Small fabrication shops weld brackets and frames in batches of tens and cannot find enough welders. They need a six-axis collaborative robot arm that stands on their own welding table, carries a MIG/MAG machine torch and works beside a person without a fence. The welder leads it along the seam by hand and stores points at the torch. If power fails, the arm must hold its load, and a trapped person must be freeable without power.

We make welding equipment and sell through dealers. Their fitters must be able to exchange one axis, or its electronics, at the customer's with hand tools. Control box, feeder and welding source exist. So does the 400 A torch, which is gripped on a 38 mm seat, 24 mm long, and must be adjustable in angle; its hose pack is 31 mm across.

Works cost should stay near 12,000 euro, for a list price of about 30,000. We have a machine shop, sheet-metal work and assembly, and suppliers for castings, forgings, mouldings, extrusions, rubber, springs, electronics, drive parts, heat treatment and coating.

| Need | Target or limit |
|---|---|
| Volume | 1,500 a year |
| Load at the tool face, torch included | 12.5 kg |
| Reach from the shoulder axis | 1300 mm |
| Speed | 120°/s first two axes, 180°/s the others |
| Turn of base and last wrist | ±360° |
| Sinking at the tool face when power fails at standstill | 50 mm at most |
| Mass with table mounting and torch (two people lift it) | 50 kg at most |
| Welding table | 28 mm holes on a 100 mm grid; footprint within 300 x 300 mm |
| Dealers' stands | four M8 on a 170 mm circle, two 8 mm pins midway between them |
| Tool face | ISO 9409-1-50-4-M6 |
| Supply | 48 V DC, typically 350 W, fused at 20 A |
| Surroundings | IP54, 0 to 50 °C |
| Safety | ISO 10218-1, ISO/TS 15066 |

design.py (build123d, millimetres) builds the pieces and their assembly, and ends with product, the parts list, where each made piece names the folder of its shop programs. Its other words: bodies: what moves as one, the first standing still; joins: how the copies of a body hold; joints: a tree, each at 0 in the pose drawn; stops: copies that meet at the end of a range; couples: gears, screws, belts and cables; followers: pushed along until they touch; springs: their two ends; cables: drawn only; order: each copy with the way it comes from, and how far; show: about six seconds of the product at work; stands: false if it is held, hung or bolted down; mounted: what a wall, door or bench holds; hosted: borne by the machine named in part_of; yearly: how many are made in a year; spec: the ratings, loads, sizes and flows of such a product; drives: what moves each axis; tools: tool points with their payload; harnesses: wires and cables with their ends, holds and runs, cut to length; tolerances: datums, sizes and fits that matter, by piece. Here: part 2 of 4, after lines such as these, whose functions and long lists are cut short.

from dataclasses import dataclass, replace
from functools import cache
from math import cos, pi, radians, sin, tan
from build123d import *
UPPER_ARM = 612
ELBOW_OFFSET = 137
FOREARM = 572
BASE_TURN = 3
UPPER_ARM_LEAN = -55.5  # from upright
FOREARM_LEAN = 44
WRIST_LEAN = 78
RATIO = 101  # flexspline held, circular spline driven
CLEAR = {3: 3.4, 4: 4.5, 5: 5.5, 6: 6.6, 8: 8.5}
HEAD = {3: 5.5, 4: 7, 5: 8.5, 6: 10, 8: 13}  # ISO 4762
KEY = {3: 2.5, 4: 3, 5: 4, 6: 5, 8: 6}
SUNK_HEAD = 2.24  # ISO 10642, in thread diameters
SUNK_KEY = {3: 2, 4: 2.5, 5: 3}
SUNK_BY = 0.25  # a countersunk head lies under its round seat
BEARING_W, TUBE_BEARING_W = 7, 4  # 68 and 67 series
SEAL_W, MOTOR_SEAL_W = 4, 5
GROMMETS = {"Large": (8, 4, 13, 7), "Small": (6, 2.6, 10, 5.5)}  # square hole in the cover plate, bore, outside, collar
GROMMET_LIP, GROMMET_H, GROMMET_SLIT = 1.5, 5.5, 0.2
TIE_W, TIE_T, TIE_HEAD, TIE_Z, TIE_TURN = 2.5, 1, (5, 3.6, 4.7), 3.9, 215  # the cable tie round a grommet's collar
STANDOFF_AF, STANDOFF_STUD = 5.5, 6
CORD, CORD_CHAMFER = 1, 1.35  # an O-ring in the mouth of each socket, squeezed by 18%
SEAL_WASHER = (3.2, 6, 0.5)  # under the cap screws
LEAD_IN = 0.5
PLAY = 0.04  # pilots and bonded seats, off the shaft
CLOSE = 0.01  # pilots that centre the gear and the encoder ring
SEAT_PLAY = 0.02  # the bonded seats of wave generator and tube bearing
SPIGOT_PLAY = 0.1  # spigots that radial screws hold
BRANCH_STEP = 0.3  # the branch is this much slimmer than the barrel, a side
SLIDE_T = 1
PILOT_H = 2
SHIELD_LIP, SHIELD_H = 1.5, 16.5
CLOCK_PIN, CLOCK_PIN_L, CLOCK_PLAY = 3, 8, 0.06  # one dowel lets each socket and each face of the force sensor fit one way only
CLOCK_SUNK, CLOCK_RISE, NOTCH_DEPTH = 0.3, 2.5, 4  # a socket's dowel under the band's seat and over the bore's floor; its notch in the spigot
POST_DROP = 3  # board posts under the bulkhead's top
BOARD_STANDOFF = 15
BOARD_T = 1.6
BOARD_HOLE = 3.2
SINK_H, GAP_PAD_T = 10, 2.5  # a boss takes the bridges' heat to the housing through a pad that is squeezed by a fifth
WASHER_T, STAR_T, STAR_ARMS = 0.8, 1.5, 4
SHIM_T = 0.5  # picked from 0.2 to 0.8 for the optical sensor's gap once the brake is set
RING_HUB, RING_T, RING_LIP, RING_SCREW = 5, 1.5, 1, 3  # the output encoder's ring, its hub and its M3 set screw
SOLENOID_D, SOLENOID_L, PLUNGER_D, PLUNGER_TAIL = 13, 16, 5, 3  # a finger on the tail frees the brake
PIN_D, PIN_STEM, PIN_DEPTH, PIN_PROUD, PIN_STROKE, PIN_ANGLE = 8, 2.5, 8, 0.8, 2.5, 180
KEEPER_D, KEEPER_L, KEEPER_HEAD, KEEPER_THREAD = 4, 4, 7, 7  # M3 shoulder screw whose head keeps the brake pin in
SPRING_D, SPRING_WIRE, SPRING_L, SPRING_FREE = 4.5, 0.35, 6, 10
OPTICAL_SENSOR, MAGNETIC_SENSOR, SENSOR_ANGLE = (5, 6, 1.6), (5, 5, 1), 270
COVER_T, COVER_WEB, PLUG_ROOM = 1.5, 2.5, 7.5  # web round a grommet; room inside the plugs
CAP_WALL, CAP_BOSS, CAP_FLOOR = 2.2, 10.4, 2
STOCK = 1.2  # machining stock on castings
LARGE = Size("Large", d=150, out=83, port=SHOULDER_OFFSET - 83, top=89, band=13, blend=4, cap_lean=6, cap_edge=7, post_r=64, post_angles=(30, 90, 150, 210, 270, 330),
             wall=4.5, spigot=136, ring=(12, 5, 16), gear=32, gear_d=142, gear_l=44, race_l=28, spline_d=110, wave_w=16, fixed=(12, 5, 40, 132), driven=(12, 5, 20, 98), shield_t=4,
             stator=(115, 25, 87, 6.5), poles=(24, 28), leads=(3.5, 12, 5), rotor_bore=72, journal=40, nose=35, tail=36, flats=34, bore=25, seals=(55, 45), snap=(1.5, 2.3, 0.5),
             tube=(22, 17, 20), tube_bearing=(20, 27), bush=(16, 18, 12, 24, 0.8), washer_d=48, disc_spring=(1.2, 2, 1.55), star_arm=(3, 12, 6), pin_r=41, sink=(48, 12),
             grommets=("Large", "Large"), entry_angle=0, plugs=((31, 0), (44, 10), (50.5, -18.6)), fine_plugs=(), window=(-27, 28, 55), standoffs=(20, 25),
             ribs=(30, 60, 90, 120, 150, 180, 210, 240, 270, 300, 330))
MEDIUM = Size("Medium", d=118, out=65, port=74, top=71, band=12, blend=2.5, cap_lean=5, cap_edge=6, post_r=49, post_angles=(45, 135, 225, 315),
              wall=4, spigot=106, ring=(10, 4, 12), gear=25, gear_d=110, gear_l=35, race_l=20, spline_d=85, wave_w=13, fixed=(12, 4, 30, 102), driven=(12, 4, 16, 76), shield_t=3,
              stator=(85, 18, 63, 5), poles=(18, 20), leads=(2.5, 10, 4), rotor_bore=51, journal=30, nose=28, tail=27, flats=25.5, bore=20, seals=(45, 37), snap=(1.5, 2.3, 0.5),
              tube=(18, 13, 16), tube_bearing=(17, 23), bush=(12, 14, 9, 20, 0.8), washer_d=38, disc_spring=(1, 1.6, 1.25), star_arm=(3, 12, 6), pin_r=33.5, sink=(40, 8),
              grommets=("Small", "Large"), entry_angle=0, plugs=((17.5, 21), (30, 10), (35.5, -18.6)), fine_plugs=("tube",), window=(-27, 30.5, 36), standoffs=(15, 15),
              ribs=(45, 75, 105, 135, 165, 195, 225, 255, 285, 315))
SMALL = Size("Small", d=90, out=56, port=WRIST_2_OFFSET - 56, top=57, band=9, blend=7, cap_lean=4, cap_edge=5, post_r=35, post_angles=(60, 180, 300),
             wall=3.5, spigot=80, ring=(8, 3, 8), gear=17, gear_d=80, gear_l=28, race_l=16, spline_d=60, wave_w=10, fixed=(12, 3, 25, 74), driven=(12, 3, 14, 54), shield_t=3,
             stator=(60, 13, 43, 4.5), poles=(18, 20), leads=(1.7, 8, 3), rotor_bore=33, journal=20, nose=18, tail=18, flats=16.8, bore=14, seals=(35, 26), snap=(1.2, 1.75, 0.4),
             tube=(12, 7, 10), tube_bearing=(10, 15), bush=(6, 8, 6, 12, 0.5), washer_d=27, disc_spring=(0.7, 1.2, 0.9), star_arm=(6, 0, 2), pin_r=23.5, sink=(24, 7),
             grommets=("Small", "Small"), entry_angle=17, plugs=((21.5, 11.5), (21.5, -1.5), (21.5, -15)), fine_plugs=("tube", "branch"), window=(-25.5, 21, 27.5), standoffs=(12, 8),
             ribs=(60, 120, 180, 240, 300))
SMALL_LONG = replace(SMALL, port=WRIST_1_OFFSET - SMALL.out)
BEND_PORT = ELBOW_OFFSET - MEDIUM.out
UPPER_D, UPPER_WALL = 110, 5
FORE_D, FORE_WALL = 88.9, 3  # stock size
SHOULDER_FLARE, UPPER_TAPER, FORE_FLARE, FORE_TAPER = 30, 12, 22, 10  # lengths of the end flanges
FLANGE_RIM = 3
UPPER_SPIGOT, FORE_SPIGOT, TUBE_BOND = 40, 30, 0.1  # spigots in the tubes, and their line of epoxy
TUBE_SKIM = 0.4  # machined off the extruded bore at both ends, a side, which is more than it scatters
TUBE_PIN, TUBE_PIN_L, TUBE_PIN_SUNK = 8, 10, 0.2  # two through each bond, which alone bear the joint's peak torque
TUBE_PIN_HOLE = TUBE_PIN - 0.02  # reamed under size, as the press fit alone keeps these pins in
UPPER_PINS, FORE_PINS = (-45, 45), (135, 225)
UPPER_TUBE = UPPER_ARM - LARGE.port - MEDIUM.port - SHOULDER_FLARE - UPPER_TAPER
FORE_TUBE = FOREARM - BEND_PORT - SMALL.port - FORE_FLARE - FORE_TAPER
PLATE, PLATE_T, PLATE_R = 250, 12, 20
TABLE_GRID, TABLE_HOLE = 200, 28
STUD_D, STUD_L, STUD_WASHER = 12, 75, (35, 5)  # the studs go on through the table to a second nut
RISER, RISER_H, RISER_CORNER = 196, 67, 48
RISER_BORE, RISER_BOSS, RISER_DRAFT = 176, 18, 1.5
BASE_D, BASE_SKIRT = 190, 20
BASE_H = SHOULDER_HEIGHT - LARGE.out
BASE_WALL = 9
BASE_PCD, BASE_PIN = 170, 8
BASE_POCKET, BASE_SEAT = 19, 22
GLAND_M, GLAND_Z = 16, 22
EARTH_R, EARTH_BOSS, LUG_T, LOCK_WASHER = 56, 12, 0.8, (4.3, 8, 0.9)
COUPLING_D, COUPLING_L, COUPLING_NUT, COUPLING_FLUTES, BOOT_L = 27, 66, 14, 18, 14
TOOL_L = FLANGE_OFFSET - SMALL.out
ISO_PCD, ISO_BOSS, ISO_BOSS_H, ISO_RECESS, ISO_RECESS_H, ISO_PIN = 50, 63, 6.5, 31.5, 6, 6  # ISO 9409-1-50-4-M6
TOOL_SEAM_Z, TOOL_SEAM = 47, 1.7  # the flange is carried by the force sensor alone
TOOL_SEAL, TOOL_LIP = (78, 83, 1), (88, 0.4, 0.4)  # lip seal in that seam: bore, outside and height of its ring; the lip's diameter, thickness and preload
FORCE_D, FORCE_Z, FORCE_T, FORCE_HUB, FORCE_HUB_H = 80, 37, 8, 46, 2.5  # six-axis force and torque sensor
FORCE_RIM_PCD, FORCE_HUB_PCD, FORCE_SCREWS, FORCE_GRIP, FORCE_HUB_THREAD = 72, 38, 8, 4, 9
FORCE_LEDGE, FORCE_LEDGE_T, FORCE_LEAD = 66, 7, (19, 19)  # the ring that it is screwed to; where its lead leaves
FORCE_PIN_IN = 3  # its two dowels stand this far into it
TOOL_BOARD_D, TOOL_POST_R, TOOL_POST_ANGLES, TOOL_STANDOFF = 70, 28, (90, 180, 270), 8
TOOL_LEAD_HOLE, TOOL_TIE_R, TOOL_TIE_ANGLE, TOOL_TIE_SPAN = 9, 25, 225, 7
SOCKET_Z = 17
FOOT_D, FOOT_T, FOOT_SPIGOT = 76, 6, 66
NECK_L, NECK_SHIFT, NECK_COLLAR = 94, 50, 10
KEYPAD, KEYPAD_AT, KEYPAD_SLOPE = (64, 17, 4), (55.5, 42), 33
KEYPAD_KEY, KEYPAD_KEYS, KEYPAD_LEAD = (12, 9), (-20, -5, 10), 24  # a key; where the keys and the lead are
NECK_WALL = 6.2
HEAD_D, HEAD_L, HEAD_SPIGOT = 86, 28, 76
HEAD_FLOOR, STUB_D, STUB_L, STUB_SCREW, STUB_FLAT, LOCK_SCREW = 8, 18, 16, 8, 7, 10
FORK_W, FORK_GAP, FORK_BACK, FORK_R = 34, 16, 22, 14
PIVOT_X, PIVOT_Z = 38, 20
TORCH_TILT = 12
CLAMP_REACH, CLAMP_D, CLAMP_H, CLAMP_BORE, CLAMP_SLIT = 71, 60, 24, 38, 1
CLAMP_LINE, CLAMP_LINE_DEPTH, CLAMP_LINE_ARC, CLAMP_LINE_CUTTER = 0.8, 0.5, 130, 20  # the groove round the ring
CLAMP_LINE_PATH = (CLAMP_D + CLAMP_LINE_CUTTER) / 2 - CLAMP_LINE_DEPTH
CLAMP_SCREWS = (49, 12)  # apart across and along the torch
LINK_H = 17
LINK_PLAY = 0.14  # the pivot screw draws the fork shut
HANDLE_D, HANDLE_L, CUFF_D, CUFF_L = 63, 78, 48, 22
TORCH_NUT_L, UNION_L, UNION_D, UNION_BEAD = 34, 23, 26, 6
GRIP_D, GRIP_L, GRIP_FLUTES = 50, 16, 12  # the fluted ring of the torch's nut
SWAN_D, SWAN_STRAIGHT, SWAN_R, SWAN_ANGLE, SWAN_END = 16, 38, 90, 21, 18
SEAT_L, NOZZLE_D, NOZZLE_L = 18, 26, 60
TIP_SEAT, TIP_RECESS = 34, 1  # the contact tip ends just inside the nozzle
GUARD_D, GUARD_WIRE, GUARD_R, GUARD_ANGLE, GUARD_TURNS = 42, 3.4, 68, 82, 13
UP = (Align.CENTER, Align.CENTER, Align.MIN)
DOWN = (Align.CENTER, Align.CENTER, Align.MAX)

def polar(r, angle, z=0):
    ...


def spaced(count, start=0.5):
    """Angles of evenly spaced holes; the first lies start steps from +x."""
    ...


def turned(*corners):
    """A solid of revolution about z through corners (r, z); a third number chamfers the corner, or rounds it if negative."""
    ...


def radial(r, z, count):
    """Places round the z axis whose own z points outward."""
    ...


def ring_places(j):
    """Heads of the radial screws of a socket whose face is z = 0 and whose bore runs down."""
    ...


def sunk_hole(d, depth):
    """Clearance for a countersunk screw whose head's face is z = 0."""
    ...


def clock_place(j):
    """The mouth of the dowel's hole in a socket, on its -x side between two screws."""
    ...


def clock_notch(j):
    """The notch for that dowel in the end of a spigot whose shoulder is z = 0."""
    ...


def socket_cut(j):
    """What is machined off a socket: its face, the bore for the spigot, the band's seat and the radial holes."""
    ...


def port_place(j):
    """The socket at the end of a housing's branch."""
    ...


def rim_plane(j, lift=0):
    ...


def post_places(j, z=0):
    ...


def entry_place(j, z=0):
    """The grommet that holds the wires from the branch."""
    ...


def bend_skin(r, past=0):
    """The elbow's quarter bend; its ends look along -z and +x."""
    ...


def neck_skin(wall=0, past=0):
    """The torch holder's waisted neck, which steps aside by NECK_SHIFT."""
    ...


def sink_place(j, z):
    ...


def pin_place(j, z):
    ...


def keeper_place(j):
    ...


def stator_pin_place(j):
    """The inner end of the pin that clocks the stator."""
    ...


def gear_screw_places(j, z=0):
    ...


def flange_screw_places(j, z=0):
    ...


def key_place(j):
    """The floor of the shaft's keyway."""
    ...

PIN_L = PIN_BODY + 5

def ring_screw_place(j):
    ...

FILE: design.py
def encoder_ring(j):
    """A magnetised ring on a steel hub with a set screw, so that it comes off for a change of board; its lip stops on the cable tube's end, z = 0.
    The flat in its bore brings it back within half a degree, and the motor's index, which comes every 3.6 degrees of the joint, then gives the zero."""
    bore, hub, mouth = j.tube_bearing[0] / 2, j.tube_bearing[0] / 2 + RING_SCREW, j.bush[0] / 2
    with BuildPart() as pole_ring:
        add(turned((bore, -RING_HUB - RING_T, 0.3), (j.magnet_r, -RING_HUB - RING_T), (j.magnet_r, -RING_HUB), (hub, -RING_HUB), (hub, RING_LIP),
                   (mouth, RING_LIP, -0.45), (mouth, 0, -0.45), (bore, 0)))
        with Locations((j.flat_r + CLOSE, 0)):
            Box(1, 7, RING_HUB + RING_T, align=(Align.MIN, Align.CENTER, Align.MAX))
        with Locations(ring_screw_place(j)):
            Cylinder(3 / 2, 2 * RING_SCREW, mode=Mode.SUBTRACT)
    return pole_ring.part


def chip(size):
    with BuildPart() as sensor:
        Box(*size, align=UP)
    return sensor.part


def grommet(size):
    """Split, so that it closes round wires that have their plugs; its square neck can't turn in the cover plate, whose top is z = 0."""
    hole, bore, outside, collar = GROMMETS[size]
    with BuildPart() as eye:
        with Locations((0, 0, GROMMET_LIP / 2), (0, 0, -COVER_T - GROMMET_LIP / 2)):
            Cylinder(outside / 2, GROMMET_LIP)
        fillet(eye.edges(), 0.4 * GROMMET_LIP)
        with BuildSketch():
            RectangleRounded(hole, hole, 1)
        extrude(amount=-COVER_T)
        Cylinder(collar / 2, GROMMET_H, align=UP)
        Hole(bore / 2)
        fillet(eye.edges().filter_by(GeomType.CIRCLE).filter_by(lambda e: abs(e.radius - bore / 2) < 0.01), 0.5)
        Box(outside, GROMMET_SLIT, 3 * GROMMET_H, align=(Align.MAX, Align.CENTER, Align.CENTER), mode=Mode.SUBTRACT)
    return eye.part


def grommet_tie(size):
    """Draws the grommet's collar shut on the wires; its tail is cut off."""
    r = GROMMETS[size][3] / 2 - 0.1
    with BuildPart() as tie:
        with Locations((-r - TIE_T / 2, -r - TIE_HEAD[1] / 2)):
            Box(*TIE_HEAD)
        fillet(tie.edges().filter_by(Axis.Y), 1)
        with BuildSketch():
            Circle(r + TIE_T)
            Rectangle(r + TIE_T, r + TIE_T, align=(Align.MAX, Align.MAX))
            Circle(r, mode=Mode.SUBTRACT)
        extrude(amount=TIE_W / 2, both=True)
    return tie.part


def make_brake_solenoid():
    # Its pole is a cone of 60 degrees and is drawn flat
    room = PLUNGER_D / 2 + 0.05
    return turned((1.05, 0), (SOLENOID_D / 2, 0), (SOLENOID_D / 2, SOLENOID_L, LEAD_IN), (1.05, SOLENOID_L), (1.05, SOLENOID_L - 1), (room, SOLENOID_L - 1), (room, 3), (1.05, 3))


def make_solenoid_plunger():
    tip, top = PIN_L - PIN_DEPTH + POST_DROP - BOARD_STANDOFF - BOARD_T, SOLENOID_L - 1 - PIN_STROKE
    tail = SOLENOID_L + PLUNGER_TAIL - PIN_STROKE
    return turned((0, tip), (1, tip), (1, 3), (PLUNGER_D / 2, 3), (PLUNGER_D / 2, top), (1, top), (1, tail, 0.2), (0, tail))


def make_keeper_screw():
    top = KEEPER_L + 3
    with BuildPart() as screw:
        add(turned((0, -KEEPER_THREAD), (3 / 2, -KEEPER_THREAD, 0.3), (3 / 2, -1.5), (1.1, -1.5), (1.1, 0), (KEEPER_D / 2, 0), (KEEPER_D / 2, KEEPER_L), (KEEPER_HEAD / 2, KEEPER_L),
                   (KEEPER_HEAD / 2, top, 0.3), (0, top)))
        with BuildSketch(Plane.XY.offset(top)):
            RegularPolygon(2 / 2, 6, major_radius=False)
        extrude(amount=-1.5, mode=Mode.SUBTRACT)
    return screw.part


# ================================================================ links
def tube_pin_places(d, z, angles):
    return [Rot(0, 0, a) * Pos(d / 2, 0, z) * Rot(0, 90, 0) for a in angles]


def tube_flange(j, d, wall, length, bonded, pins):
    """End of an arm tube: a spigot for a socket of size j below z = 0, a flare to the tube, and a long spigot that is bonded and pinned in the tube."""
    spigot, rim, low, inner = (j.spigot - SPIGOT_PLAY) / 2, j.r - BRANCH_STEP, LEAD_IN - j.band, d / 2 - wall + TUBE_SKIM - TUBE_BOND
    bore = min(inner - 3, j.spigot / 2 - 2 * j.ring[1] + 1)
    mouth, flared = j.spigot / 2 - 2 * j.ring[1] + 1, rim - d / 2 > 10
    knee = FLANGE_RIM + (rim - d / 2) * (0.95 if flared else 1.2)
    inside = [(bore, knee - 4), (mouth, knee - 4 - (mouth - bore))] if mouth > bore else []
    flare = [(rim, 0), (rim, FLANGE_RIM, -2), (d / 2, knee, -7 if flared else -4)] if rim - d / 2 > 1 else [(d / 2, 0)]
    with BuildPart() as flange:
        add(turned((mouth, low, LEAD_IN), (spigot, low, LEAD_IN), (spigot, 0), *flare, (d / 2, length),
                   (inner, length), (inner, length + bonded, LEAD_IN), (bore, length + bonded, LEAD_IN), *inside))
        with Locations(*radial(j.spigot / 2, -j.ring_z, j.ring[0])):
            Cylinder(j.ring[1] / 2, 2 * j.ring[1] + 1, align=DOWN, mode=Mode.SUBTRACT)
        add(clock_notch(j), mode=Mode.SUBTRACT)
        with Locations(*tube_pin_places(d, length + bonded / 2, pins)):
            Cylinder(TUBE_PIN_HOLE / 2, TUBE_PIN_L + 1, align=DOWN, mode=Mode.SUBTRACT)
    return flange.part


def link_tube(d, wall, length, bonded, pins):
    """Extruded, with a machined seat for the spigot in each end."""
    bore, seat, depth = d / 2 - wall, d / 2 - wall + TUBE_SKIM, bonded + 1
    with BuildPart() as tube:
        add(turned((seat, 0), (d / 2, 0), (d / 2, length), (seat, length), (seat, length - depth), (bore, length - depth), (bore, depth), (seat, depth)))
        with Locations(*tube_pin_places(d, bonded / 2, pins), *tube_pin_places(d, length - bonded / 2, pins)):
            Cylinder(TUBE_PIN_HOLE / 2, TUBE_PIN_L, align=DOWN, mode=Mode.SUBTRACT)
    return tube.part


def make_shoulder_flare():
    return tube_flange(LARGE, UPPER_D, UPPER_WALL, SHOULDER_FLARE, UPPER_SPIGOT, UPPER_PINS)


def make_upper_arm_end():
    return tube_flange(MEDIUM, UPPER_D, UPPER_WALL, UPPER_TAPER, UPPER_SPIGOT, UPPER_PINS)


def make_forearm_flare():
    return tube_flange(MEDIUM, FORE_D, FORE_WALL, FORE_FLARE, FORE_SPIGOT, FORE_PINS)


def make_forearm_end():
    return tube_flange(SMALL, FORE_D, FORE_WALL, FORE_TAPER, FORE_SPIGOT, FORE_PINS)


def make_upper_arm_tube():
    return link_tube(UPPER_D, UPPER_WALL, UPPER_TUBE, UPPER_SPIGOT, UPPER_PINS)


def make_forearm_tube():
    return link_tube(FORE_D, FORE_WALL, FORE_TUBE, FORE_SPIGOT, FORE_PINS)


BEND_SOCKETS = [Pos(0, 0, -BEND_PORT) * Rot(180, 0, 0), Pos(BEND_PORT, 0, 0) * Rot(0, 90, 0)]


def bend_room(past):
    """The hollow of the elbow bend as cast; it narrows at both sockets."""
    j = MEDIUM
    r, neck = j.r - BRANCH_STEP - j.wall, j.spigot / 2 - STOCK
    with BuildPart() as room:
        add(bend_skin(r, past))
        with Locations(*BEND_SOCKETS):
            add(turned((neck, past + 1), (r + 1, past + 1), (r + 1, -j.band - 5), (neck, -j.band - 1)), mode=Mode.SUBTRACT)
    return room.part


def make_elbow_bend():
    with BuildPart() as bend:
        add(bend_skin(MEDIUM.r - BRANCH_STEP, STOCK))
        add(bend_room(2 * STOCK), mode=Mode.SUBTRACT)
        for socket in BEND_SOCKETS:
            add(socket * socket_cut(MEDIUM), mode=Mode.SUBTRACT)
    return bend.part


# ================================================================ foot
BOLT_PLACES = [Pos(polar(BASE_PCD / 2, a)) for a in spaced(4)]
PIN_PLACES = [Pos(polar(BASE_PCD / 2, a)) for a in (0, 180)]
PIN_HOLE, PIN_FIT, PIN_SLOT = 10, BASE_PIN + 0.03, BASE_PIN + 2  # depth, width and the slot's length
GLAND_SEAT, GLAND_FACE, GLAND_WALL = BASE_D / 2 - 5, 24, 9
GLAND_PLACE = Pos(0, -GLAND_SEAT, GLAND_Z) * Rot(90, 0, 0)
EARTH_PLACE = Pos(EARTH_R, 0, BASE_SEAT)


def pin_seats():
    """A hole for one pin and a slot for the other, so that their distance may scatter."""
    with BuildSketch() as seats:
        with Locations(PIN_PLACES[0]):
            Circle(PIN_FIT / 2)
        with Locations(PIN_PLACES[1]):
            SlotOverall(PIN_SLOT, PIN_FIT)
    return seats.sketch


def make_adapter_plate():
    with BuildPart() as plate:
        with BuildSketch():
            RectangleRounded(PLATE, PLATE, PLATE_R)
            with GridLocations(TABLE_GRID, TABLE_GRID, 2, 2):
                Circle(TABLE_HOLE / 2, mode=Mode.SUBTRACT)
            with Locations(*BOLT_PLACES):
                Circle(8 / 2, mode=Mode.SUBTRACT)  # M8
            with Locations(*PIN_PLACES):
                Circle(BASE_PIN / 2, mode=Mode.SUBTRACT)
        extrude(amount=PLATE_T)
    return plate.part


def make_table_washer():
    """Its spigot centres the plate's hole on the stud."""
    (outside, high), bore, spigot = STUD_WASHER, STUD_D / 2 + 0.1, (TABLE_HOLE - 0.3) / 2
    return turned((bore, -PLATE_T / 2), (spigot, -PLATE_T / 2, LEAD_IN), (spigot, 0), (outside / 2, 0), (outside / 2, high, LEAD_IN), (bore, high))


def riser_skin(stock=0):
    """Eight-sided, drafted from its foot."""
    with BuildPart() as skin:
        for z in (-stock, RISER_H + stock):
            side = RISER - 2 * z * tan(radians(RISER_DRAFT))
            with BuildSketch(Plane.XY.offset(z)) as outside:
                Rectangle(side, side)
                chamfer(outside.vertices(), RISER_CORNER)
                fillet(outside.vertices(), 6)
        loft(ruled=True)
    return skin.part


def riser_room(stock=0):
    """Its hollow, with a boss for each bolt and pin."""
    lean, low, high = tan(radians(RISER_DRAFT)), -stock, RISER_H + stock
    with BuildPart() as room:
        add(turned((0, low), (RISER_BORE / 2 - low * lean, low), (RISER_BORE / 2 - high * lean, high), (0, high)))
        with Locations(*BOLT_PLACES, *PIN_PLACES):
            add(turned((0, low), (RISER_BOSS / 2 + low * lean, low), (RISER_BOSS / 2 + high * lean, high), (0, high)), mode=Mode.SUBTRACT)
    return room.part


def make_riser():
    with BuildPart() as riser:
        add(riser_skin())
        add(riser_room(), mode=Mode.SUBTRACT)
        with Locations((0, 0, RISER_H)):
            with Locations(*BOLT_PLACES):
                Hole(9 / 2)
            with Locations(*PIN_PLACES):
                Hole(BASE_PIN / 2, PIN_HOLE)
        extrude(pin_seats(), amount=PIN_HOLE, mode=Mode.SUBTRACT)
    return riser.part


def base_skin(stock=0):
    j = LARGE
    return turned((0, -stock), (BASE_D / 2 + stock, -stock), (BASE_D / 2 + stock, BASE_SKIRT), (j.r + stock, BASE_H - j.band), (j.r + stock, BASE_H + stock), (0, BASE_H + stock))


def base_room(past):
    """The hollow of the base as cast, round the bosses for bolts, pins, gland and earth screw."""
    j = LARGE
    neck, seat = j.spigot / 2 - STOCK, BASE_H - j.band
    with BuildPart() as room:
        add(turned((0, -past), (BASE_D / 2 - BASE_WALL, -past), (BASE_D / 2 - BASE_WALL, BASE_SKIRT, -20), (neck, seat - 1), (neck, BASE_H + past), (0, BASE_H + past)))
        with Locations(*BOLT_PLACES):
            Cylinder(BASE_POCKET / 2 + 5, 4 * BASE_H, mode=Mode.SUBTRACT)
        with Locations(*PIN_PLACES):
            Cylinder(BASE_PIN / 2 + 5, 4 * BASE_H, mode=Mode.SUBTRACT)
        with Locations(GLAND_PLACE):
            Cylinder(GLAND_M / 2 + 7, 2 * GLAND_WALL, mode=Mode.SUBTRACT)
        with BuildSketch(Plane.XY.offset(BASE_SEAT - EARTH_BOSS)):
            SlotCenterPoint((BASE_PCD / 2, 0), (EARTH_R, 0), EARTH_BOSS)
        extrude(amount=EARTH_BOSS + STOCK, mode=Mode.SUBTRACT)
    return room.part


def bolt_pocket(stock=0):
    with BuildPart() as pocket:
        with BuildSketch(Plane.XY.offset(BASE_SEAT + stock)):
            with Locations((BASE_PCD / 2 + 10, 0)):
                SlotCenterToCenter(20, BASE_POCKET - 2 * stock)
        extrude(amount=BASE_H - BASE_SEAT - LARGE.band)
    return pocket.part


def make_base():
    with BuildPart() as base:
        add(base_skin())
        add(base_room(1), mode=Mode.SUBTRACT)
        add(Pos(0, 0, BASE_H) * socket_cut(LARGE), mode=Mode.SUBTRACT)
        with PolarLocations(0, 4, start_angle=45):
            add(bolt_pocket(), mode=Mode.SUBTRACT)
        with Locations(*BOLT_PLACES):
            Cylinder(CLEAR[8] / 2, BASE_SEAT, align=UP, mode=Mode.SUBTRACT)
        extrude(pin_seats(), amount=PIN_HOLE, mode=Mode.SUBTRACT)
        with Locations(GLAND_PLACE):
            Cylinder(GLAND_FACE / 2, 10, align=UP, mode=Mode.SUBTRACT)
            Cylinder(GLAND_M / 2, GLAND_WALL + 2, align=DOWN, mode=Mode.SUBTRACT)  # M16 x 1.5
        with Locations(EARTH_PLACE):
            Cylinder(18 / 2, 2 * STOCK, align=UP, mode=Mode.SUBTRACT)  # bare spot face
            Cylinder(4 / 2, EARTH_BOSS, align=DOWN, mode=Mode.SUBTRACT)
    return base.part


# ================================================================ tool flange and torch holder
ISO_PLACES = [Pos(polar(ISO_PCD / 2, a)) for a in spaced(4)]
SOCKET_SEAT = SMALL.r - 1
SOCKET_PLACE = Pos(SOCKET_SEAT, 0, SOCKET_Z) * Rot(0, 90, 0)
TOOL_POSTS = [Pos(polar(TOOL_POST_R, a)) for a in TOOL_POST_ANGLES]
FORCE_RIM_PLACES = [Pos(polar(FORCE_RIM_PCD / 2, a, FORCE_Z)) for a in spaced(FORCE_SCREWS)]
FORCE_TOP = FORCE_Z + FORCE_T + FORCE_HUB_H
FORCE_HUB_PLACES = [Pos(polar(FORCE_HUB_PCD / 2, a, FORCE_TOP)) * Rot(180, 0, 0) for a in spaced(FORCE_SCREWS)]
FORCE_RIM_PIN, FORCE_HUB_PIN = Pos(FORCE_RIM_PCD / 2, 0, FORCE_Z), Pos(FORCE_HUB_PCD / 2, 0, FORCE_TOP) * Rot(180, 0, 0)
FORCE_PIN_SEAT = CLOCK_PIN_L - FORCE_PIN_IN
TIE_HOLES = [polar(TOOL_TIE_R + side * TOOL_TIE_SPAN / 2, TOOL_TIE_ANGLE)[:2] for side in (-1, 1)]
FOOT_SCREWS = [Rot(0, 0, 45) * p for p in radial(FOOT_D / 2 - SUNK_BY, NECK_COLLAR / 2, 4)]
HEAD_SCREWS = [Pos(NECK_SHIFT, 0, 0) * p for p in radial(HEAD_D / 2 - SUNK_BY, NECK_L - NECK_COLLAR / 2, 4)]
FOOT_THREADS = [Rot(0, 0, 45) * p for p in radial(FOOT_SPIGOT / 2, FOOT_T + NECK_COLLAR / 2, 4)]
HEAD_THREADS = radial(HEAD_SPIGOT / 2, -NECK_COLLAR / 2, 4)
KEYPAD_PLACE = Pos(KEYPAD_AT[0], 0, KEYPAD_AT[1]) * Rot(0, 90 + KEYPAD_SLOPE, 0)
STUB_PLACE = Pos(0, FORK_W / 2, STUB_SCREW) * Rot(-90, 0, 0)
PIVOT_PLACE = Pos(PIVOT_X, FORK_W / 2, PIVOT_Z) * Rot(-90, 0, 0)
ISO_THREAD, ISO_PIN_DEPTH, FOOT_PIN_DEPTH, FOOT_SINK, COLLAR_THREAD, LINK_TAIL = 12, 7, 6, 7, 7, 10
CLAMP_PLACES = [Pos(CLAMP_REACH, y * CLAMP_SCREWS[0] / 2, z * CLAMP_SCREWS[1] / 2) * Rot(0, 90, 0) for y in (-1, 1) for z in (-1, 1)]
CLAMP_SEAT, CLAMP_THREAD, LINK_END = 8.5, 9, CLAMP_REACH - CLAMP_D / 2 - 6


def make_tool_housing():
    """z runs from the socket's face toward the tool."""
    j, r = SMALL, SMALL.r - BRANCH_STEP
    room, end, ledge = j.spigot / 2 - 1, TOOL_SEAM_Z - TOOL_SEAM, FORCE_Z - FORCE_LEDGE_T
    with BuildPart() as case:
        add(turned((room, 0), (r, 0), (r, end, 0.3), (FORCE_D / 2, end, LEAD_IN), (FORCE_D / 2, FORCE_Z), (FORCE_LEDGE / 2, FORCE_Z), (FORCE_LEDGE / 2, ledge), (room, ledge)))
        add(Rot(180, 0, 0) * socket_cut(j), mode=Mode.SUBTRACT)
        with Locations(*FORCE_RIM_PLACES):
            Cylinder(3 / 2, FORCE_LEDGE_T, align=DOWN, mode=Mode.SUBTRACT)
        with Locations(FORCE_RIM_PIN):
            Cylinder(CLOCK_PIN / 2, FORCE_LEDGE_T, align=DOWN, mode=Mode.SUBTRACT)
        with Locations(SOCKET_PLACE):
            Cylinder(12 / 2, 3, align=UP, mode=Mode.SUBTRACT)  # spot face
            Cylinder(8 / 2, 10, align=DOWN, mode=Mode.SUBTRACT)  # M8 x 0.5
    return case.part


def make_force_sensor():
    # Its rim and its hub are joined by gauged spokes inside
    rim, hub, face = (FORCE_D - PLAY) / 2, (FORCE_HUB - PLAY) / 2, FORCE_Z + FORCE_T
    with BuildPart() as sensor:
        add(turned((0, FORCE_Z), (rim, FORCE_Z, LEAD_IN), (rim, face), (hub, face), (hub, FORCE_TOP, LEAD_IN), (0, FORCE_TOP)))
        for places, d in ((FORCE_RIM_PLACES, 3), (FORCE_HUB_PLACES, 4)):
            with Locations(*[p * Pos(0, 0, FORCE_GRIP) for p in places]):
                Cylinder(CLEAR[d] / 2, FORCE_GRIP, align=DOWN, mode=Mode.SUBTRACT)
                Cylinder(HEAD[d] / 2 + 0.25, FORCE_T, align=UP, mode=Mode.SUBTRACT)
        with Locations((0, 0, FORCE_Z)), Locations(*TOOL_POSTS):
            Cylinder(3 / 2, FORCE_T - 1, align=UP, mode=Mode.SUBTRACT)
        for place in (FORCE_RIM_PIN, FORCE_HUB_PIN):
            with BuildSketch(Plane(place)):
                SlotOverall(CLOCK_PIN + 1, CLOCK_PIN + SEAT_PLAY)
            extrude(amount=FORCE_PIN_IN + 1, mode=Mode.SUBTRACT)
    return sensor.part


def tool_seal_section():
    """From the lip's upper edge over the back, z = 0, to the bore, and from there along the underside."""
    (bore, outside, high), (tip, t, preload) = TOOL_SEAL, TOOL_LIP
    low = -TOOL_SEAM - preload
    return [(tip / 2 + 0.6 * t, low + 0.8 * t), (outside / 2, 0), (bore / 2, 0)], [(bore / 2, -high), (outside / 2 - 0.6, -high), (outside / 2 - 0.3, -t), (tip / 2, low)]


def make_tool_flange_seal():
    """Its ring is stretched on the flange. Its thin lip, drawn free, lies on the housing with under 1 N, so that the seam takes no load off the force sensor."""
    back, under = tool_seal_section()
    return turned(*back, *under)


def make_tool_flange():
    """Its face is ISO 9409-1-50-4-M6."""
    r, seal, back = SMALL.r - BRANCH_STEP, TOOL_SEAL[0] / 2, TOOL_SEAM_Z - TOOL_SEAL[2]
    with BuildPart() as flange:
        add(turned((0, FORCE_TOP), (FORCE_HUB / 2, FORCE_TOP), (FORCE_HUB / 2, back, 0.3), (seal, back), (seal, TOOL_SEAM_Z), (r, TOOL_SEAM_Z, 0.3), (r, TOOL_L - ISO_BOSS_H, 2),
                   (ISO_BOSS / 2, TOOL_L - ISO_BOSS_H), (ISO_BOSS / 2, TOOL_L, LEAD_IN), (ISO_RECESS / 2, TOOL_L, LEAD_IN), (ISO_RECESS / 2, TOOL_L - ISO_RECESS_H), (0, TOOL_L - ISO_RECESS_H)))
        with Locations((0, 0, TOOL_L)):
            with Locations(*ISO_PLACES):
                Hole(6 / 2, ISO_THREAD)
            with Locations((ISO_PCD / 2, 0)):
                Hole(ISO_PIN / 2, ISO_PIN_DEPTH)
        with Locations(*FORCE_HUB_PLACES):
            Cylinder(4 / 2, FORCE_HUB_THREAD + 1, align=DOWN, mode=Mode.SUBTRACT)
        with Locations(FORCE_HUB_PIN):
            Cylinder(CLOCK_PIN / 2, FORCE_PIN_SEAT + 1, align=DOWN, mode=Mode.SUBTRACT)
    return flange.part


def make_tool_board():
    with BuildPart() as board:
        with BuildSketch():
            Circle(TOOL_BOARD_D / 2)
            with Locations(*TOOL_POSTS, *TIE_HOLES):
                Circle(BOARD_HOLE / 2, mode=Mode.SUBTRACT)
            with Locations(FORCE_LEAD):
                Circle(TOOL_LEAD_HOLE / 2, mode=Mode.SUBTRACT)
        extrude(amount=BOARD_T)
    return board.part


def make_holder_foot():
    """Mates with ISO 9409-1-50-4-M6 at z = 0."""
    pilot, spigot, top = ISO_RECESS / 2 - PLAY / 2, (FOOT_SPIGOT - SPIGOT_PLAY) / 2, FOOT_T + NECK_COLLAR - 1
    with BuildPart() as foot:
        add(turned((10, -4), (pilot, -4, LEAD_IN), (pilot, 0), (FOOT_D / 2, 0, 1), (FOOT_D / 2, FOOT_T), (spigot, FOOT_T), (spigot, top, LEAD_IN), (10, top)))
        with Locations((0, 0, top)):
            with Locations(*ISO_PLACES):
                CounterBoreHole(CLEAR[6] / 2, 11 / 2, FOOT_SINK)
        with Locations((ISO_PCD / 2, 0)):
            Cylinder(ISO_PIN / 2 + 0.015, FOOT_PIN_DEPTH, align=UP, mode=Mode.SUBTRACT)
        with Locations(*FOOT_THREADS):
            Cylinder(3 / 2, COLLAR_THREAD, align=DOWN, mode=Mode.SUBTRACT)
    return foot.part


def make_holder_neck():
    with BuildPart() as neck:
        add(neck_skin())
        add(neck_skin(NECK_WALL, 1), mode=Mode.SUBTRACT)
        for place, d in ((Pos(), FOOT_SPIGOT), (Pos(NECK_SHIFT, 0, NECK_L) * Rot(180, 0, 0), HEAD_SPIGOT)):
            add(place * turned((0, 0), (d / 2 + LEAD_IN, 0), (d / 2, LEAD_IN), (d / 2, NECK_COLLAR - LEAD_IN), (0, NECK_COLLAR - LEAD_IN)), mode=Mode.SUBTRACT)
        with Locations(*FOOT_SCREWS, *HEAD_SCREWS):
            add(sunk_hole(3, 6), mode=Mode.SUBTRACT)
        with BuildSketch(Plane(KEYPAD_PLACE)):
            SlotOverall(KEYPAD[0] + 1, KEYPAD[1] + 1)
        extrude(amount=10, mode=Mode.SUBTRACT)
    return neck.part


def holder_head_blank():
    spigot, low, stub, floor = (HEAD_SPIGOT - SPIGOT_PLAY) / 2, 1 - NECK_COLLAR, STUB_D / 2 - PLAY / 2, HEAD_L - HEAD_FLOOR
    return turned((spigot - 11, low, LEAD_IN), (spigot, low, LEAD_IN), (spigot, 0), (HEAD_D / 2, 0, LEAD_IN), (HEAD_D / 2, HEAD_L, 2), (stub, HEAD_L), (stub, HEAD_L + STUB_L, 1),
                  (0, HEAD_L + STUB_L), (0, floor), (spigot - 11, floor, -2))


def make_holder_head():
    with BuildPart() as head:
        add(holder_head_blank())
        with Locations(*HEAD_THREADS):
            Cylinder(3 / 2, COLLAR_THREAD, align=DOWN, mode=Mode.SUBTRACT)
        with Locations((0, STUB_FLAT, HEAD_L + STUB_SCREW)):
            Box(STUB_D, STUB_D, LOCK_SCREW + 1, align=(Align.CENTER, Align.MIN, Align.CENTER), mode=Mode.SUBTRACT)  # flat for the fork's set screw
    return head.part


def fork_outline():
    with BuildSketch() as outline:
        Polygon((-FORK_BACK, 0), (PIVOT_X + FORK_R, 0), (PIVOT_X + FORK_R, PIVOT_Z + FORK_R + 3), (7 - FORK_BACK, PIVOT_Z + 2), align=None)
        fillet(outline.vertices().group_by(Axis.X)[-1], FORK_R)
    return outline.sketch

def make_torch_fork():
    with BuildPart() as fork:
        extrude(Plane.XZ * fork_outline(), amount=FORK_W / 2, both=True)
        with Locations((PIVOT_X - FORK_R, 0, 0)):
            Box(3 * FORK_R, FORK_GAP, 4 * PIVOT_Z, align=(Align.MIN, Align.CENTER, Align.CENTER), mode=Mode.SUBTRACT)
        add(turned((0, 0), (STUB_D / 2 + LEAD_IN, 0), (STUB_D / 2, LEAD_IN), (STUB_D / 2, STUB_L + 1), (0, STUB_L + 1)), mode=Mode.SUBTRACT)
        with Locations(STUB_PLACE):
            Cylinder(LOCK_SCREW / 2, FORK_W / 2, align=DOWN, mode=Mode.SUBTRACT)
        with Locations(PIVOT_PLACE):
            Cylinder(CLEAR[8] / 2, FORK_W / 2, align=DOWN, mode=Mode.SUBTRACT)
            Cylinder(8 / 2, FORK_W, align=DOWN, mode=Mode.SUBTRACT)
    return fork.part


def clamp_outline(side):
    """One half of the torch's clamp ring; the half toward the pivot (side -1) carries the link."""
    with BuildSketch() as outline:
        with Locations((CLAMP_REACH, 0)):
            Circle(CLAMP_D / 2)
        if side < 0:
            with Locations((-LINK_TAIL, 0)):
                Rectangle(CLAMP_REACH, FORK_GAP - LINK_PLAY, align=(Align.MIN, Align.CENTER))
            fillet(outline.vertices().filter_by_position(Axis.X, 1, CLAMP_REACH - 1), 7)
            fillet(outline.vertices().group_by(Axis.X)[0], 2)
        with Locations((CLAMP_REACH, 0)):
            Circle(CLAMP_BORE / 2, mode=Mode.SUBTRACT)
        with Locations((CLAMP_REACH + side * (CLAMP_SLIT - CLAMP_D) / 2, 0)):
            Rectangle(CLAMP_D, 2 * CLAMP_D, mode=Mode.SUBTRACT)
    return outline.sketch


def clamp_line():
    """The groove round the clamp ring; it runs out before the link."""
    with BuildPart() as groove:
        with BuildSketch():
            with BuildLine(mode=Mode.PRIVATE):
                path = CenterArc((CLAMP_REACH, 0), CLAMP_LINE_PATH, -CLAMP_LINE_ARC, 2 * CLAMP_LINE_ARC)
            SlotArc(path, CLAMP_LINE_CUTTER)
        extrude(amount=CLAMP_LINE / 2, both=True)
    return groove.part


def make_clamp_arm():
    with BuildPart() as arm:
        extrude(clamp_outline(-1), amount=CLAMP_H / 2, both=True)
        add(clamp_line(), mode=Mode.SUBTRACT)
        with Locations(*[(LINK_END, 0, side * (LINK_H + CLAMP_H) / 2) for side in (-1, 1)]):
            Box(CLAMP_REACH, CLAMP_D, CLAMP_H, align=(Align.MAX, Align.CENTER, Align.CENTER), mode=Mode.SUBTRACT)
        Cylinder(CLEAR[8] / 2, FORK_W, rotation=(90, 0, 0), mode=Mode.SUBTRACT)
        with Locations(*CLAMP_PLACES):
            Cylinder(4 / 2, CLAMP_THREAD, align=DOWN, mode=Mode.SUBTRACT)
    return arm.part


def make_clamp_cap():
    with BuildPart() as cap:
        extrude(clamp_outline(1), amount=CLAMP_H / 2, both=True)
        add(clamp_line(), mode=Mode.SUBTRACT)
        with Locations(*[p * Pos(0, 0, CLAMP_SEAT) for p in CLAMP_PLACES]):
            Cylinder(9 / 2, CLAMP_D, align=UP, mode=Mode.SUBTRACT)
            Cylinder(CLEAR[4] / 2, CLAMP_SEAT, align=DOWN, mode=Mode.SUBTRACT)
    return cap.part


# ================================================================ torch (bought); z runs from the clamp's middle toward the arc
SWAN_Z = CLAMP_H / 2 + TORCH_NUT_L + UNION_L
SWAN_TIP = Pos(-SWAN_R, 0, SWAN_Z + SWAN_STRAIGHT) * Rot(0, -SWAN_ANGLE, 0) * Pos(SWAN_R, 0, SWAN_END)
CUFF_Z = -CLAMP_H / 2 - HANDLE_L - CUFF_L
BASE_CABLE = 9.5
PLUG_AXIS, PLUG_TAIL = 17, 22
LINER_D = 6  # way for wire and gas


def make_torch_body():
    back, seat, nut = -CLAMP_H / 2, CLAMP_H / 2 + 0.2, CLAMP_H / 2 + TORCH_NUT_L
    with BuildPart() as body:
        add(turned((LINER_D / 2, CUFF_Z), (CUFF_D / 2, CUFF_Z, 1), (CUFF_D / 2, back - HANDLE_L), (CUFF_D / 2 + 1, back - HANDLE_L), (HANDLE_D / 2, back - 36, -120), (HANDLE_D / 2, -seat, -4),
                   (CLAMP_BORE / 2, -seat), (CLAMP_BORE / 2, seat), (GRIP_D / 2, seat), (GRIP_D / 2, GRIP_L - back, 3), (19, GRIP_L - back), (17, nut, 2), (SWAN_D / 2, nut),
                   (SWAN_D / 2, nut - 15), (LINER_D / 2, nut - 15)))
        with Locations((0, 0, seat + 2)), PolarLocations(GRIP_D / 2 + 2.5, GRIP_FLUTES):
            Cylinder(4, GRIP_L, align=UP, mode=Mode.SUBTRACT)
    return body.part


def make_torch_union():
    r = UNION_D / 2
    return turned((SWAN_D / 2, 0), (r, 0), (r, UNION_BEAD, 0.8), (r - 1.5, UNION_BEAD), (r - 1.5, UNION_L - UNION_BEAD - 2), (r, UNION_L - UNION_BEAD - 2, 0.8), (r, UNION_L, 3), (SWAN_D / 2, UNION_L))


def make_torch_neck():
    with BuildPart() as neck:
        with BuildLine(Plane.XZ):
            straight = Line((0, SWAN_Z - UNION_L - 15), (0, SWAN_Z + SWAN_STRAIGHT))
            bend = JernArc(straight @ 1, straight % 1, SWAN_R, SWAN_ANGLE)
            Line((SWAN_TIP * Pos(0, 0, -SWAN_END)).position, SWAN_TIP.position)
        with BuildSketch(Plane.XY.offset(SWAN_Z - UNION_L - 15)):
            Circle(SWAN_D / 2)
            Circle(LINER_D / 2, mode=Mode.SUBTRACT)
        sweep()
    return neck.part


def make_nozzle_seat():
    with BuildPart() as seat:
        add(turned((LINER_D / 2, 0), (NOZZLE_D / 2 + 0.5, 0, 2), (NOZZLE_D / 2 + 0.5, SEAT_L), (10, SEAT_L), (10, SEAT_L + 15), (6, SEAT_L + 15), (6, SEAT_L + TIP_SEAT), (LINER_D / 2, SEAT_L + TIP_SEAT)))
        with Locations(*radial(0, SEAT_L + 20, 6)):
            Cylinder(1, 7, align=UP, mode=Mode.SUBTRACT)  # gas holes
    return seat.part


def make_gas_nozzle():
    return turned((10, 0), (NOZZLE_D / 2, 0), (NOZZLE_D / 2, NOZZLE_L - 22, -30), (10, NOZZLE_L, -1), (8, NOZZLE_L), (10, NOZZLE_L - 22))


def make_contact_tip():
    end = NOZZLE_L - TIP_SEAT - TIP_RECESS
    return turned((0.6, -8), (LINER_D / 2, -8), (LINER_D / 2, 0), (4, 0), (4, end - 10), (2.5, end), (0.6, end))


def guard_place(share):
    """A place on the bent axis of the hose guard."""
    return Pos(-GUARD_R, 0, CUFF_Z - GUARD_WIRE / 2) * Rot(0, GUARD_ANGLE * share, 0) * Pos(GUARD_R, 0, 0)


def make_hose_guard():
    """A coil spring round the hose pack, bent with it."""
    steps = 8 * GUARD_TURNS
    with BuildPart() as guard:
        with BuildLine():
            coil = Spline(*[(guard_place(k / steps) * Pos(polar(GUARD_D / 2, 45 * k))).position for k in range(steps + 1)])
        with BuildSketch(Plane(coil @ 0, z_dir=coil % 0)):
            RegularPolygon(GUARD_WIRE / 2, 6)
        sweep(is_frenet=True)
    return guard.part


# ================================================================ other bought parts
def socket_screw(d, length):
    """ISO 4762."""
    with BuildPart() as screw:
        add(turned((0, -length), (d / 2, -length, 0.12 * d), (d / 2, 0), (HEAD[d] / 2, 0), (HEAD[d] / 2, d, 0.1 * d), (0, d)))
        with BuildSketch(Plane.XY.offset(d)):
            RegularPolygon(KEY[d] / 2, 6, major_radius=False)
        extrude(amount=-0.55 * d, mode=Mode.SUBTRACT)
    return screw.part


def sunk_screw(d, length):
    """ISO 10642."""
    head = SUNK_HEAD * d / 2
    with BuildPart() as screw:
        add(turned((0, -length), (d / 2, -length, 0.1 * d), (d / 2, d / 2 - head), (head, 0), (0, 0)))
        with BuildSketch():
            RegularPolygon(SUNK_KEY[d] / 2, 6, major_radius=False)
        extrude(amount=-0.44 * d, mode=Mode.SUBTRACT)
    return screw.part


def set_screw(d, length):
    """ISO 4026."""
    with BuildPart() as screw:
        add(turned((0, -length), (d / 2, -length, min(0.12 * d, 0.6)), (d / 2, 0), (0, 0)))
        with BuildSketch():
            RegularPolygon(d / 4, 6, major_radius=False)
        extrude(amount=-0.39 * d, mode=Mode.SUBTRACT)
    return screw.part


def standoff(length):
    with BuildPart() as post:
        with BuildSketch():
            RegularPolygon(STANDOFF_AF / 2, 6, major_radius=False, rotation=30)
        extrude(amount=length)
        Cylinder(3 / 2, STANDOFF_STUD, align=DOWN)
        with Locations((0, 0, length)):
            Hole(3 / 2, STANDOFF_STUD)
    return post.part


def dowel(d, length):
    """ISO 2338."""
    return turned((0, 0), (d / 2, 0, 0.1 * d), (d / 2, length, 0.1 * d), (0, length))


def make_table_stud():
    return turned((0, -STUD_L), (STUD_D / 2, -STUD_L), (STUD_D / 2, 0, 1), (0, 0))


def make_table_nut():
    """ISO 4032 M12."""
    with BuildPart() as nut:
        with BuildSketch():
            RegularPolygon(18 / 2, 6, major_radius=False)
        extrude(amount=10.8)
        add(turned((STUD_D / 2, 0), (10.6, 0, 1.5), (10.6, 10.8, 1.5), (STUD_D / 2, 10.8)), mode=Mode.INTERSECT)
    return nut.part


def make_cable_gland():
    bore = BASE_CABLE / 2
    with BuildPart() as gland:
        add(turned((bore, -8), (GLAND_M / 2, -8), (GLAND_M / 2, 0), (7.6, 0), (7.6, 5.5), (10.6, 5.5), (10.6, 25, -4), (bore, 25)))
        with BuildSketch():
            RegularPolygon(19 / 2, 6, major_radius=False)
            Circle(bore, mode=Mode.SUBTRACT)
        extrude(amount=3.5)
    return gland.part


def make_base_coupling():
    """M23 cable coupling with a fluted ring; the cable leaves at z = 0."""
    r, nut = COUPLING_D / 2, COUPLING_L - COUPLING_NUT
    with BuildPart() as coupling:
        add(turned((0, 0), (r - 2.5, 0, 2), (r - 2.5, 14), (r - 1, 14), (r - 1, nut - 2), (r - 2, nut - 2), (r - 2, nut), (r, nut, 0.6), (r, COUPLING_L, 0.6), (0, COUPLING_L)))
        with Locations((0, 0, nut)), PolarLocations(r + 0.7, COUPLING_FLUTES, start_angle=180 / COUPLING_FLUTES):
            Cylinder(1.3, COUPLING_NUT - 3, align=UP, mode=Mode.SUBTRACT)
    return coupling.part


def make_coupling_boot():
    bore = BASE_CABLE / 2 + 0.5
    return turned((bore, 0), (COUPLING_D / 2 - 4.5, 0), (bore + 1.5, -BOOT_L), (bore + 0.5, -BOOT_L))


def make_tool_socket():
    return turned((0, -9), (4, -9), (4, 0), (5.5, 0), (5.5, 2.5, 0.4), (4, 2.5), (4, 8, 0.4), (0, 8))


def make_keypad_plug():
    """Angled M8 plug; its cable leaves along -x."""
    with BuildPart() as plug:
        add(turned((4, 3), (5.5, 3, 0.4), (5.5, 12), (4.8, 12), (4.8, PLUG_AXIS + 5.5, -2), (0, PLUG_AXIS + 5.5), (0, 8), (4, 8)))
        with Locations((0, 0, PLUG_AXIS)):
            Cylinder(4, PLUG_TAIL, rotation=(0, -90, 0), align=UP)
    return plug.part


def make_teach_keypad():
    with BuildPart() as keypad:
        with BuildSketch():
            SlotOverall(*KEYPAD[:2])
        extrude(amount=KEYPAD[2])
        chamfer(keypad.edges().group_by(Axis.Z)[-1], 0.8)
        with BuildSketch(Plane.XY.offset(KEYPAD[2])):
            with Locations(*[(x, 0) for x in KEYPAD_KEYS]):
                SlotOverall(*KEYPAD_KEY)
        extrude(amount=1.5)
    return keypad.part


# ================================================================ where things stand
FLIP = Rot(180, 0, 0)


def on_socket(socket, j, turn):
    """A joint whose output flange sits in that socket, turned about its own axis."""
    return socket * Pos(0, 0, j.out) * Rot(0, 0, turn)


def on_spigot(spigot, j, turn):
    """A joint whose branch sits on the spigot of a tube's end."""
    return spigot * Rot(0, 0, turn) * port_place(j).inverse()


BASE_AT = Pos(0, 0, PLATE_T + RISER_H)
BASE_SOCKET = BASE_AT * Pos(0, 0, BASE_H)
EARTH_AT = BASE_AT * EARTH_PLACE
J1 = on_socket(BASE_SOCKET, LARGE, BASE_TURN - 90)
J2 = on_socket(J1 * port_place(LARGE), LARGE, 180 - UPPER_ARM_LEAN)
UPPER_START = J2 * port_place(LARGE)
UPPER_END = UPPER_START * Pos(0, 0, UPPER_ARM - LARGE.port - MEDIUM.port) * FLIP
J3 = on_spigot(UPPER_END, MEDIUM, 0)
BEND_AT = J3 * Pos(0, 0, -ELBOW_OFFSET) * Rot(0, 0, 180 + UPPER_ARM_LEAN - FOREARM_LEAN) * FLIP
FORE_START = BEND_AT * BEND_SOCKETS[1]
FORE_END = FORE_START * Pos(0, 0, FOREARM - BEND_PORT - SMALL.port) * FLIP
J4 = on_spigot(FORE_END, SMALL, 0)
J5_SOCKET = J4 * Pos(0, 0, -SMALL.out) * Rot(0, 0, 180 + WRIST_LEAN - FOREARM_LEAN)
J5 = on_spigot(J5_SOCKET, SMALL_LONG, 0)
J6_SOCKET = J5 * Pos(0, 0, -SMALL.out) * Rot(0, 0, 90)
J6 = on_spigot(J6_SOCKET, SMALL, 0)
TOOL_SOCKET = J6 * Pos(0, 0, -SMALL.out) * Rot(0, 0, 180)
TOOL_AT = TOOL_SOCKET * FLIP
FOOT_AT = TOOL_AT * Pos(0, 0, TOOL_L)
NECK_AT = FOOT_AT * Pos(0, 0, FOOT_T)
HEAD_AT = NECK_AT * Pos(NECK_SHIFT, 0, NECK_L)
FORK_AT = HEAD_AT * Pos(0, 0, HEAD_L)
CLAMP_AT = FORK_AT * Pos(PIVOT_X, 0, PIVOT_Z) * Rot(0, -TORCH_TILT, 0)
TORCH_AT = CLAMP_AT * Pos(CLAMP_REACH, 0, 0)
COUPLING_AT = Pos(-134, -143, COUPLING_D / 2) * Rot(0, 0, 165) * Rot(0, 90, 0)
CONTROL_PLUG_AT = COUPLING_AT * Pos(0, 0, 2 * COUPLING_L) * FLIP

PLACES, BODIES, JOINS, JOINTS, COUPLES, FOLLOWERS, STOPS, SPRINGS, DRIVES = {}, {"base": []}, [], [], [], [], [], [], []
# Lasting and peak N m, degrees a second. At 80% efficiency the motors give 347, 153 and 50 without end, but the gears bear a mean of only 281, 140 and 51.
RATINGS = {"Large": (280, 430, 120), "Medium": (140, 200, 180), "Small": (50, 70, 180)}


def point(place, *at):
    return [round(v, 3) for v in (place * Pos(*at)).position]


def way(place, *along):
    return [round(v, 6) for v in (place * Pos(*(along or (0, 0, 1)))).position - place.position]


def copy(piece, place, body):
    """Enters one more copy of a piece, and gives its name."""
    PLACES.setdefault(piece, []).append(place)
    name = f"{piece}-{len(PLACES[piece])}"
    BODIES.setdefault(body, []).append(name)
    return name


def put(names, place, travel):
    """A step of the assembly: from travel along the place's z."""
    return {"put": [names] if isinstance(names, str) else names, "from": way(place, 0, 0, 1 if travel > 0 else -1), "travel": abs(travel)}


def screws(piece, places, body):
    return [put(copy(piece, p, body), p, 30) for p in places]


def socket_screws(j, socket, body):
    return screws(f"{j.name} ring screw, thread lock", [socket * p for p in ring_places(j)], body)


def socket_seal(j, socket, body, side):
    """The O-ring is laid in the socket's mouth (side 1) or slipped over the spigot (side -1), whichever is there first."""
    return put(copy(f"{j.name} O-ring", socket * Pos(0, 0, -0.4 * CORD), body), socket, side * 20)


def pressed_pin(piece, place, depth, host, body):
    """A dowel that is pressed into the host, down the place's z, until its end lies that deep."""
    pin = copy(piece, place * Pos(0, 0, -depth), body)
    JOINS.append([pin, host, "press"])
    return put(pin, place, 20)


def socket_pin(j, socket, host, body):
    return pressed_pin("Clocking pin", socket * clock_place(j), CLOCK_SUNK + CLOCK_PIN_L, host, body)


def joint(name, j, at, socket, case, output, case_moves=False, housing_name=None):
    """Lays out one joint module. at: its housing; socket: where its output flange sits; case, output: their bodies."""
    out, far = socket * Pos(0, 0, j.out), 2 * j.d
    rotor, star, pin_body, release = (f"{name} {what}" for what in ("rotor", "brake slip", "brake pin", "solenoid"))

    def part(piece, z=0, body=case, frame=at):
        return copy(f"{j.name} {piece}", frame * Pos(0, 0, z), body)

    def posts(length, z):
        return put([copy(f"Standoff {length}", at * p, case) for p in post_places(j, z)], at, j.d)

    shell = copy(housing_name or f"{j.name} housing", at, case)
    stack, windings = part("motor stator", j.stack_z), part("motor windings", j.stack_z)
    shaft, magnets, key = part("motor shaft", 0, rotor), part("motor rotor", j.stack_z - 2, rotor), copy("Shaft key", at * key_place(j), rotor)
    clock = copy("Stator pin", at * stator_pin_place(j), case)
    front, rear = ([part("bearing inner ring", z, rotor), part("bearing outer ring", z)] for z in (j.front_z, j.rear_z))
    bore_clip, shaft_clip = part("bore snap ring", j.snap_z), part("shaft snap ring", j.snap_z, rotor)
    preload, shield = part("bearing wave spring", j.rear_z + BEARING_W), part("bearing shield", j.deck_z)
    motor_seal = part("motor lip seal", frame=at * Pos(0, 0, j.deck_z - SHIELD_H + MOTOR_SEAL_W) * FLIP)
    race, hat, spline, cam = part("gear outer race"), part("flexspline"), part("circular spline", 0, output, out), part("wave generator", 0, rotor)
    gear_screws = [copy(f"{j.name} gear screw", at * p * FLIP, case) for p in gear_screw_places(j, j.brim_z - j.race_l)]
    flange, nose_seal, tube = part("output flange", 0, output, out), part("output lip seal", j.gear_z + PILOT_H - SEAL_W, output, out), part("cable tube", 0, output, out)
    flange_screws = [copy(f"{j.name} flange screw, thread lock", out * p * FLIP, output) for p in flange_screw_places(j, j.dish_z)]
    slide, bush = part("slide ring", j.end_z - SLIDE_T, output, out), part("tube bush", -j.dish_z, output, out * FLIP)
    steady = [part(f"tube bearing {side} ring", j.shaft_top - TUBE_BEARING_W, body) for side, body in (("inner", output), ("outer", rotor))]
    pin_at, coil_at = at * pin_place(j, j.can_z - PIN_DEPTH), at * pin_place(j, j.board_top)
    spring, pin, keeper = copy("Brake pin spring", pin_at, case), copy("Brake pin", pin_at, pin_body), copy("Keeper screw, thread lock", at * keeper_place(j), case)
    coil, plunger = copy("Brake solenoid", coil_at, case), copy("Solenoid plunger", coil_at, release)
    brake = [part("friction washer", j.brake_z, rotor), part("brake star wheel", j.brake_z + WASHER_T, star), part("friction washer", j.brake_z + WASHER_T + STAR_T, rotor),
             part("brake disc spring", j.spring_z, rotor)]
    hub, shim, disc = part("encoder hub", j.hub_z, rotor), part("encoder shim", j.shim_z, rotor), part("encoder disc", j.shim_z + SHIM_T, rotor)
    board, pad = part("drive board", j.board_z), part("thermal pad", frame=at * sink_place(j, j.can_z + SINK_H))
    optical = copy("Optical encoder sensor", at * Rot(0, 0, SENSOR_ANGLE) * Pos(j.track_r, 0, j.board_z) * FLIP, case)
    magnetic = copy("Magnetic encoder sensor", at * Rot(0, 0, SENSOR_ANGLE) * Pos(j.magnet_r - 2.5, 0, j.board_top), case)
    pole_ring, lock = part("output encoder ring", j.tube_top, output, out), out * Pos(0, 0, j.tube_top) * ring_screw_place(j)
    cover = part("cover plate", j.cover_z)
    eye, entry = ([copy(f"{size} grommet", place, case), copy(f"{size} cable tie", place * Pos(0, 0, TIE_Z) * Rot(0, 0, TIE_TURN), case)]
                  for size, place in zip(j.grommets, (at * Pos(0, 0, j.cover_z + COVER_T), at * entry_place(j, j.cover_z + COVER_T))))
    clamping = [[put(split, at, 10), {"put": [tie], "in_place": "tied"}] for split, tie in (eye, entry)]
    seal, lid = part("cap gasket", frame=at * Location(rim_plane(j))), part("cap")

    JOINS.extend([[stack, shell, "glue"], [magnets, shaft, "glue"], [front[0], shaft, "press"], [rear[0], shaft, "press"], [cam, shaft, "glue"],
                  [motor_seal, shield, "press"], [nose_seal, flange, "press"], [tube, flange, "glue"], [seal, lid, "glue"],
                  [shim, hub, "glue"], [disc, shim, "glue"], [disc, hub, "glue"], [*eye[::-1], "clamp"], [*entry[::-1], "clamp"],
                  [clock, shell, "press"], [steady[1], shaft, "glue"], [bush, tube, "press"], [pad, shell, "glue"], [optical, board, "solder"], [magnetic, board, "solder"], [coil, board, "solder"]])
    axis = {"at": point(at), "axis": way(at)}
    stroke = {"type": "slide", "on": case, "at": point(pin_at), "axis": way(at), "range": [0, PIN_STROKE]}
    # Each axis is built for two turns; the controller keeps the links off each other and off the table, which leaves the elbow about 160 degrees each way from straight
    JOINTS.extend([{"name": name, "type": "hinge", "on": output if case_moves else case, "moves": case if case_moves else output, **axis, "range": [-360, 360]},
                   {"name": rotor, "type": "hinge", "on": case, "moves": rotor, **axis},
                   {"name": star, "type": "hinge", "on": rotor, "moves": star, **axis, "holds_by": brake[1:3]},
                   # The solenoid holds its plunger down only while it has current; without it the spring sets the brake
                   {"name": release, "moves": release, **stroke, "holds_by": [coil, plunger]}, {"name": pin_body, "moves": pin_body, **stroke}])
    FOLLOWERS.append({"joint": pin_body, "between": [pin, plunger], "toward": 1})
    COUPLES.append({"follows": rotor, "drive": name, "ratio": -RATIO if case_moves else RATIO, "between": [cam, spline], "unit": True})  # the teeth aren't drawn
    STOPS.extend({"joint": release, "at": end, "between": [plunger, coil]} for end in (0, PIN_STROKE))
    SPRINGS.append({"copy": spring, "from": [case, point(pin_at)], "to": [pin_body, point(pin_at, 0, 0, SPRING_L)]})
    DRIVES.append({"joint": name, "by": [stack, magnets], **dict(zip(("rated", "peak", "speed"), RATINGS[j.name])), "brake": True})

    steps = [{"put": [shell]}, socket_pin(j, at * port_place(j), shell, case), put(clock, at * stator_pin_place(j), j.r), put([stack, windings], at, -j.d), put(preload, at, -j.d),
             {"group": f"{name} shield", "steps": [{"put": [shield]}, put(front, at, -30), put(bore_clip, at, -30)]},
             {"group": rotor, "steps": [{"put": [shaft]}, put(magnets, at, -j.d), put(rear, at, j.d), put(f"@{name} shield", at, -j.d), put(shaft_clip, at, -j.d), put(motor_seal, at, -j.d),
                                        put(key, at * key_place(j), 10)]},
             put(f"@{rotor}", at, -far),  # the shield's rim guides the rotor before its magnets reach the stator
             put([race, hat, spline, cam], at, -j.d), put(gear_screws, at, -j.d),
             {"group": f"{name} output", "steps": [{"put": [flange]}, put(nose_seal, at, 30), put(tube, at, 30), put(bush, at, -30)]}, put(f"@{name} output", at, -far), put(flange_screws, at, -40),
             *[put(c, at, j.d) for c in (steady, spring, pin, keeper, *brake, hub, shim, disc, pad)], posts(BOARD_STANDOFF, j.post_z),
             {"group": f"{name} board", "steps": [{"put": [board]}, put(optical, at, -10), put(magnetic, at, 10), put([coil, plunger], at, 30)]}, put(f"@{name} board", at, j.d),
             put(pole_ring, at, j.d), put(copy("Encoder set screw", lock, output), lock, 4), posts(j.standoffs[0], j.board_top),
             put(cover, at, j.d), posts(j.standoffs[1], j.cover_z + COVER_T), put(slide, at, -30)]
    closing = [{"group": f"{name} cap", "steps": [{"put": [lid]}, put(seal, at, -30)]}, put(f"@{name} cap", at, j.r + 10),
               *[put([copy(piece, at * p, case) for p in post_places(j, j.boss_z + CAP_FLOOR + z)], at, 20) for piece, z in (("Cap screw washer", 0), ("Cap screw", SEAL_WASHER[2]))]]
    return dict(name=name, size=j, at=at, board=board, windings=windings, cover=cover, grommet=eye[0], entry=entry[0], clamping=clamping, steps=steps, closing=closing)
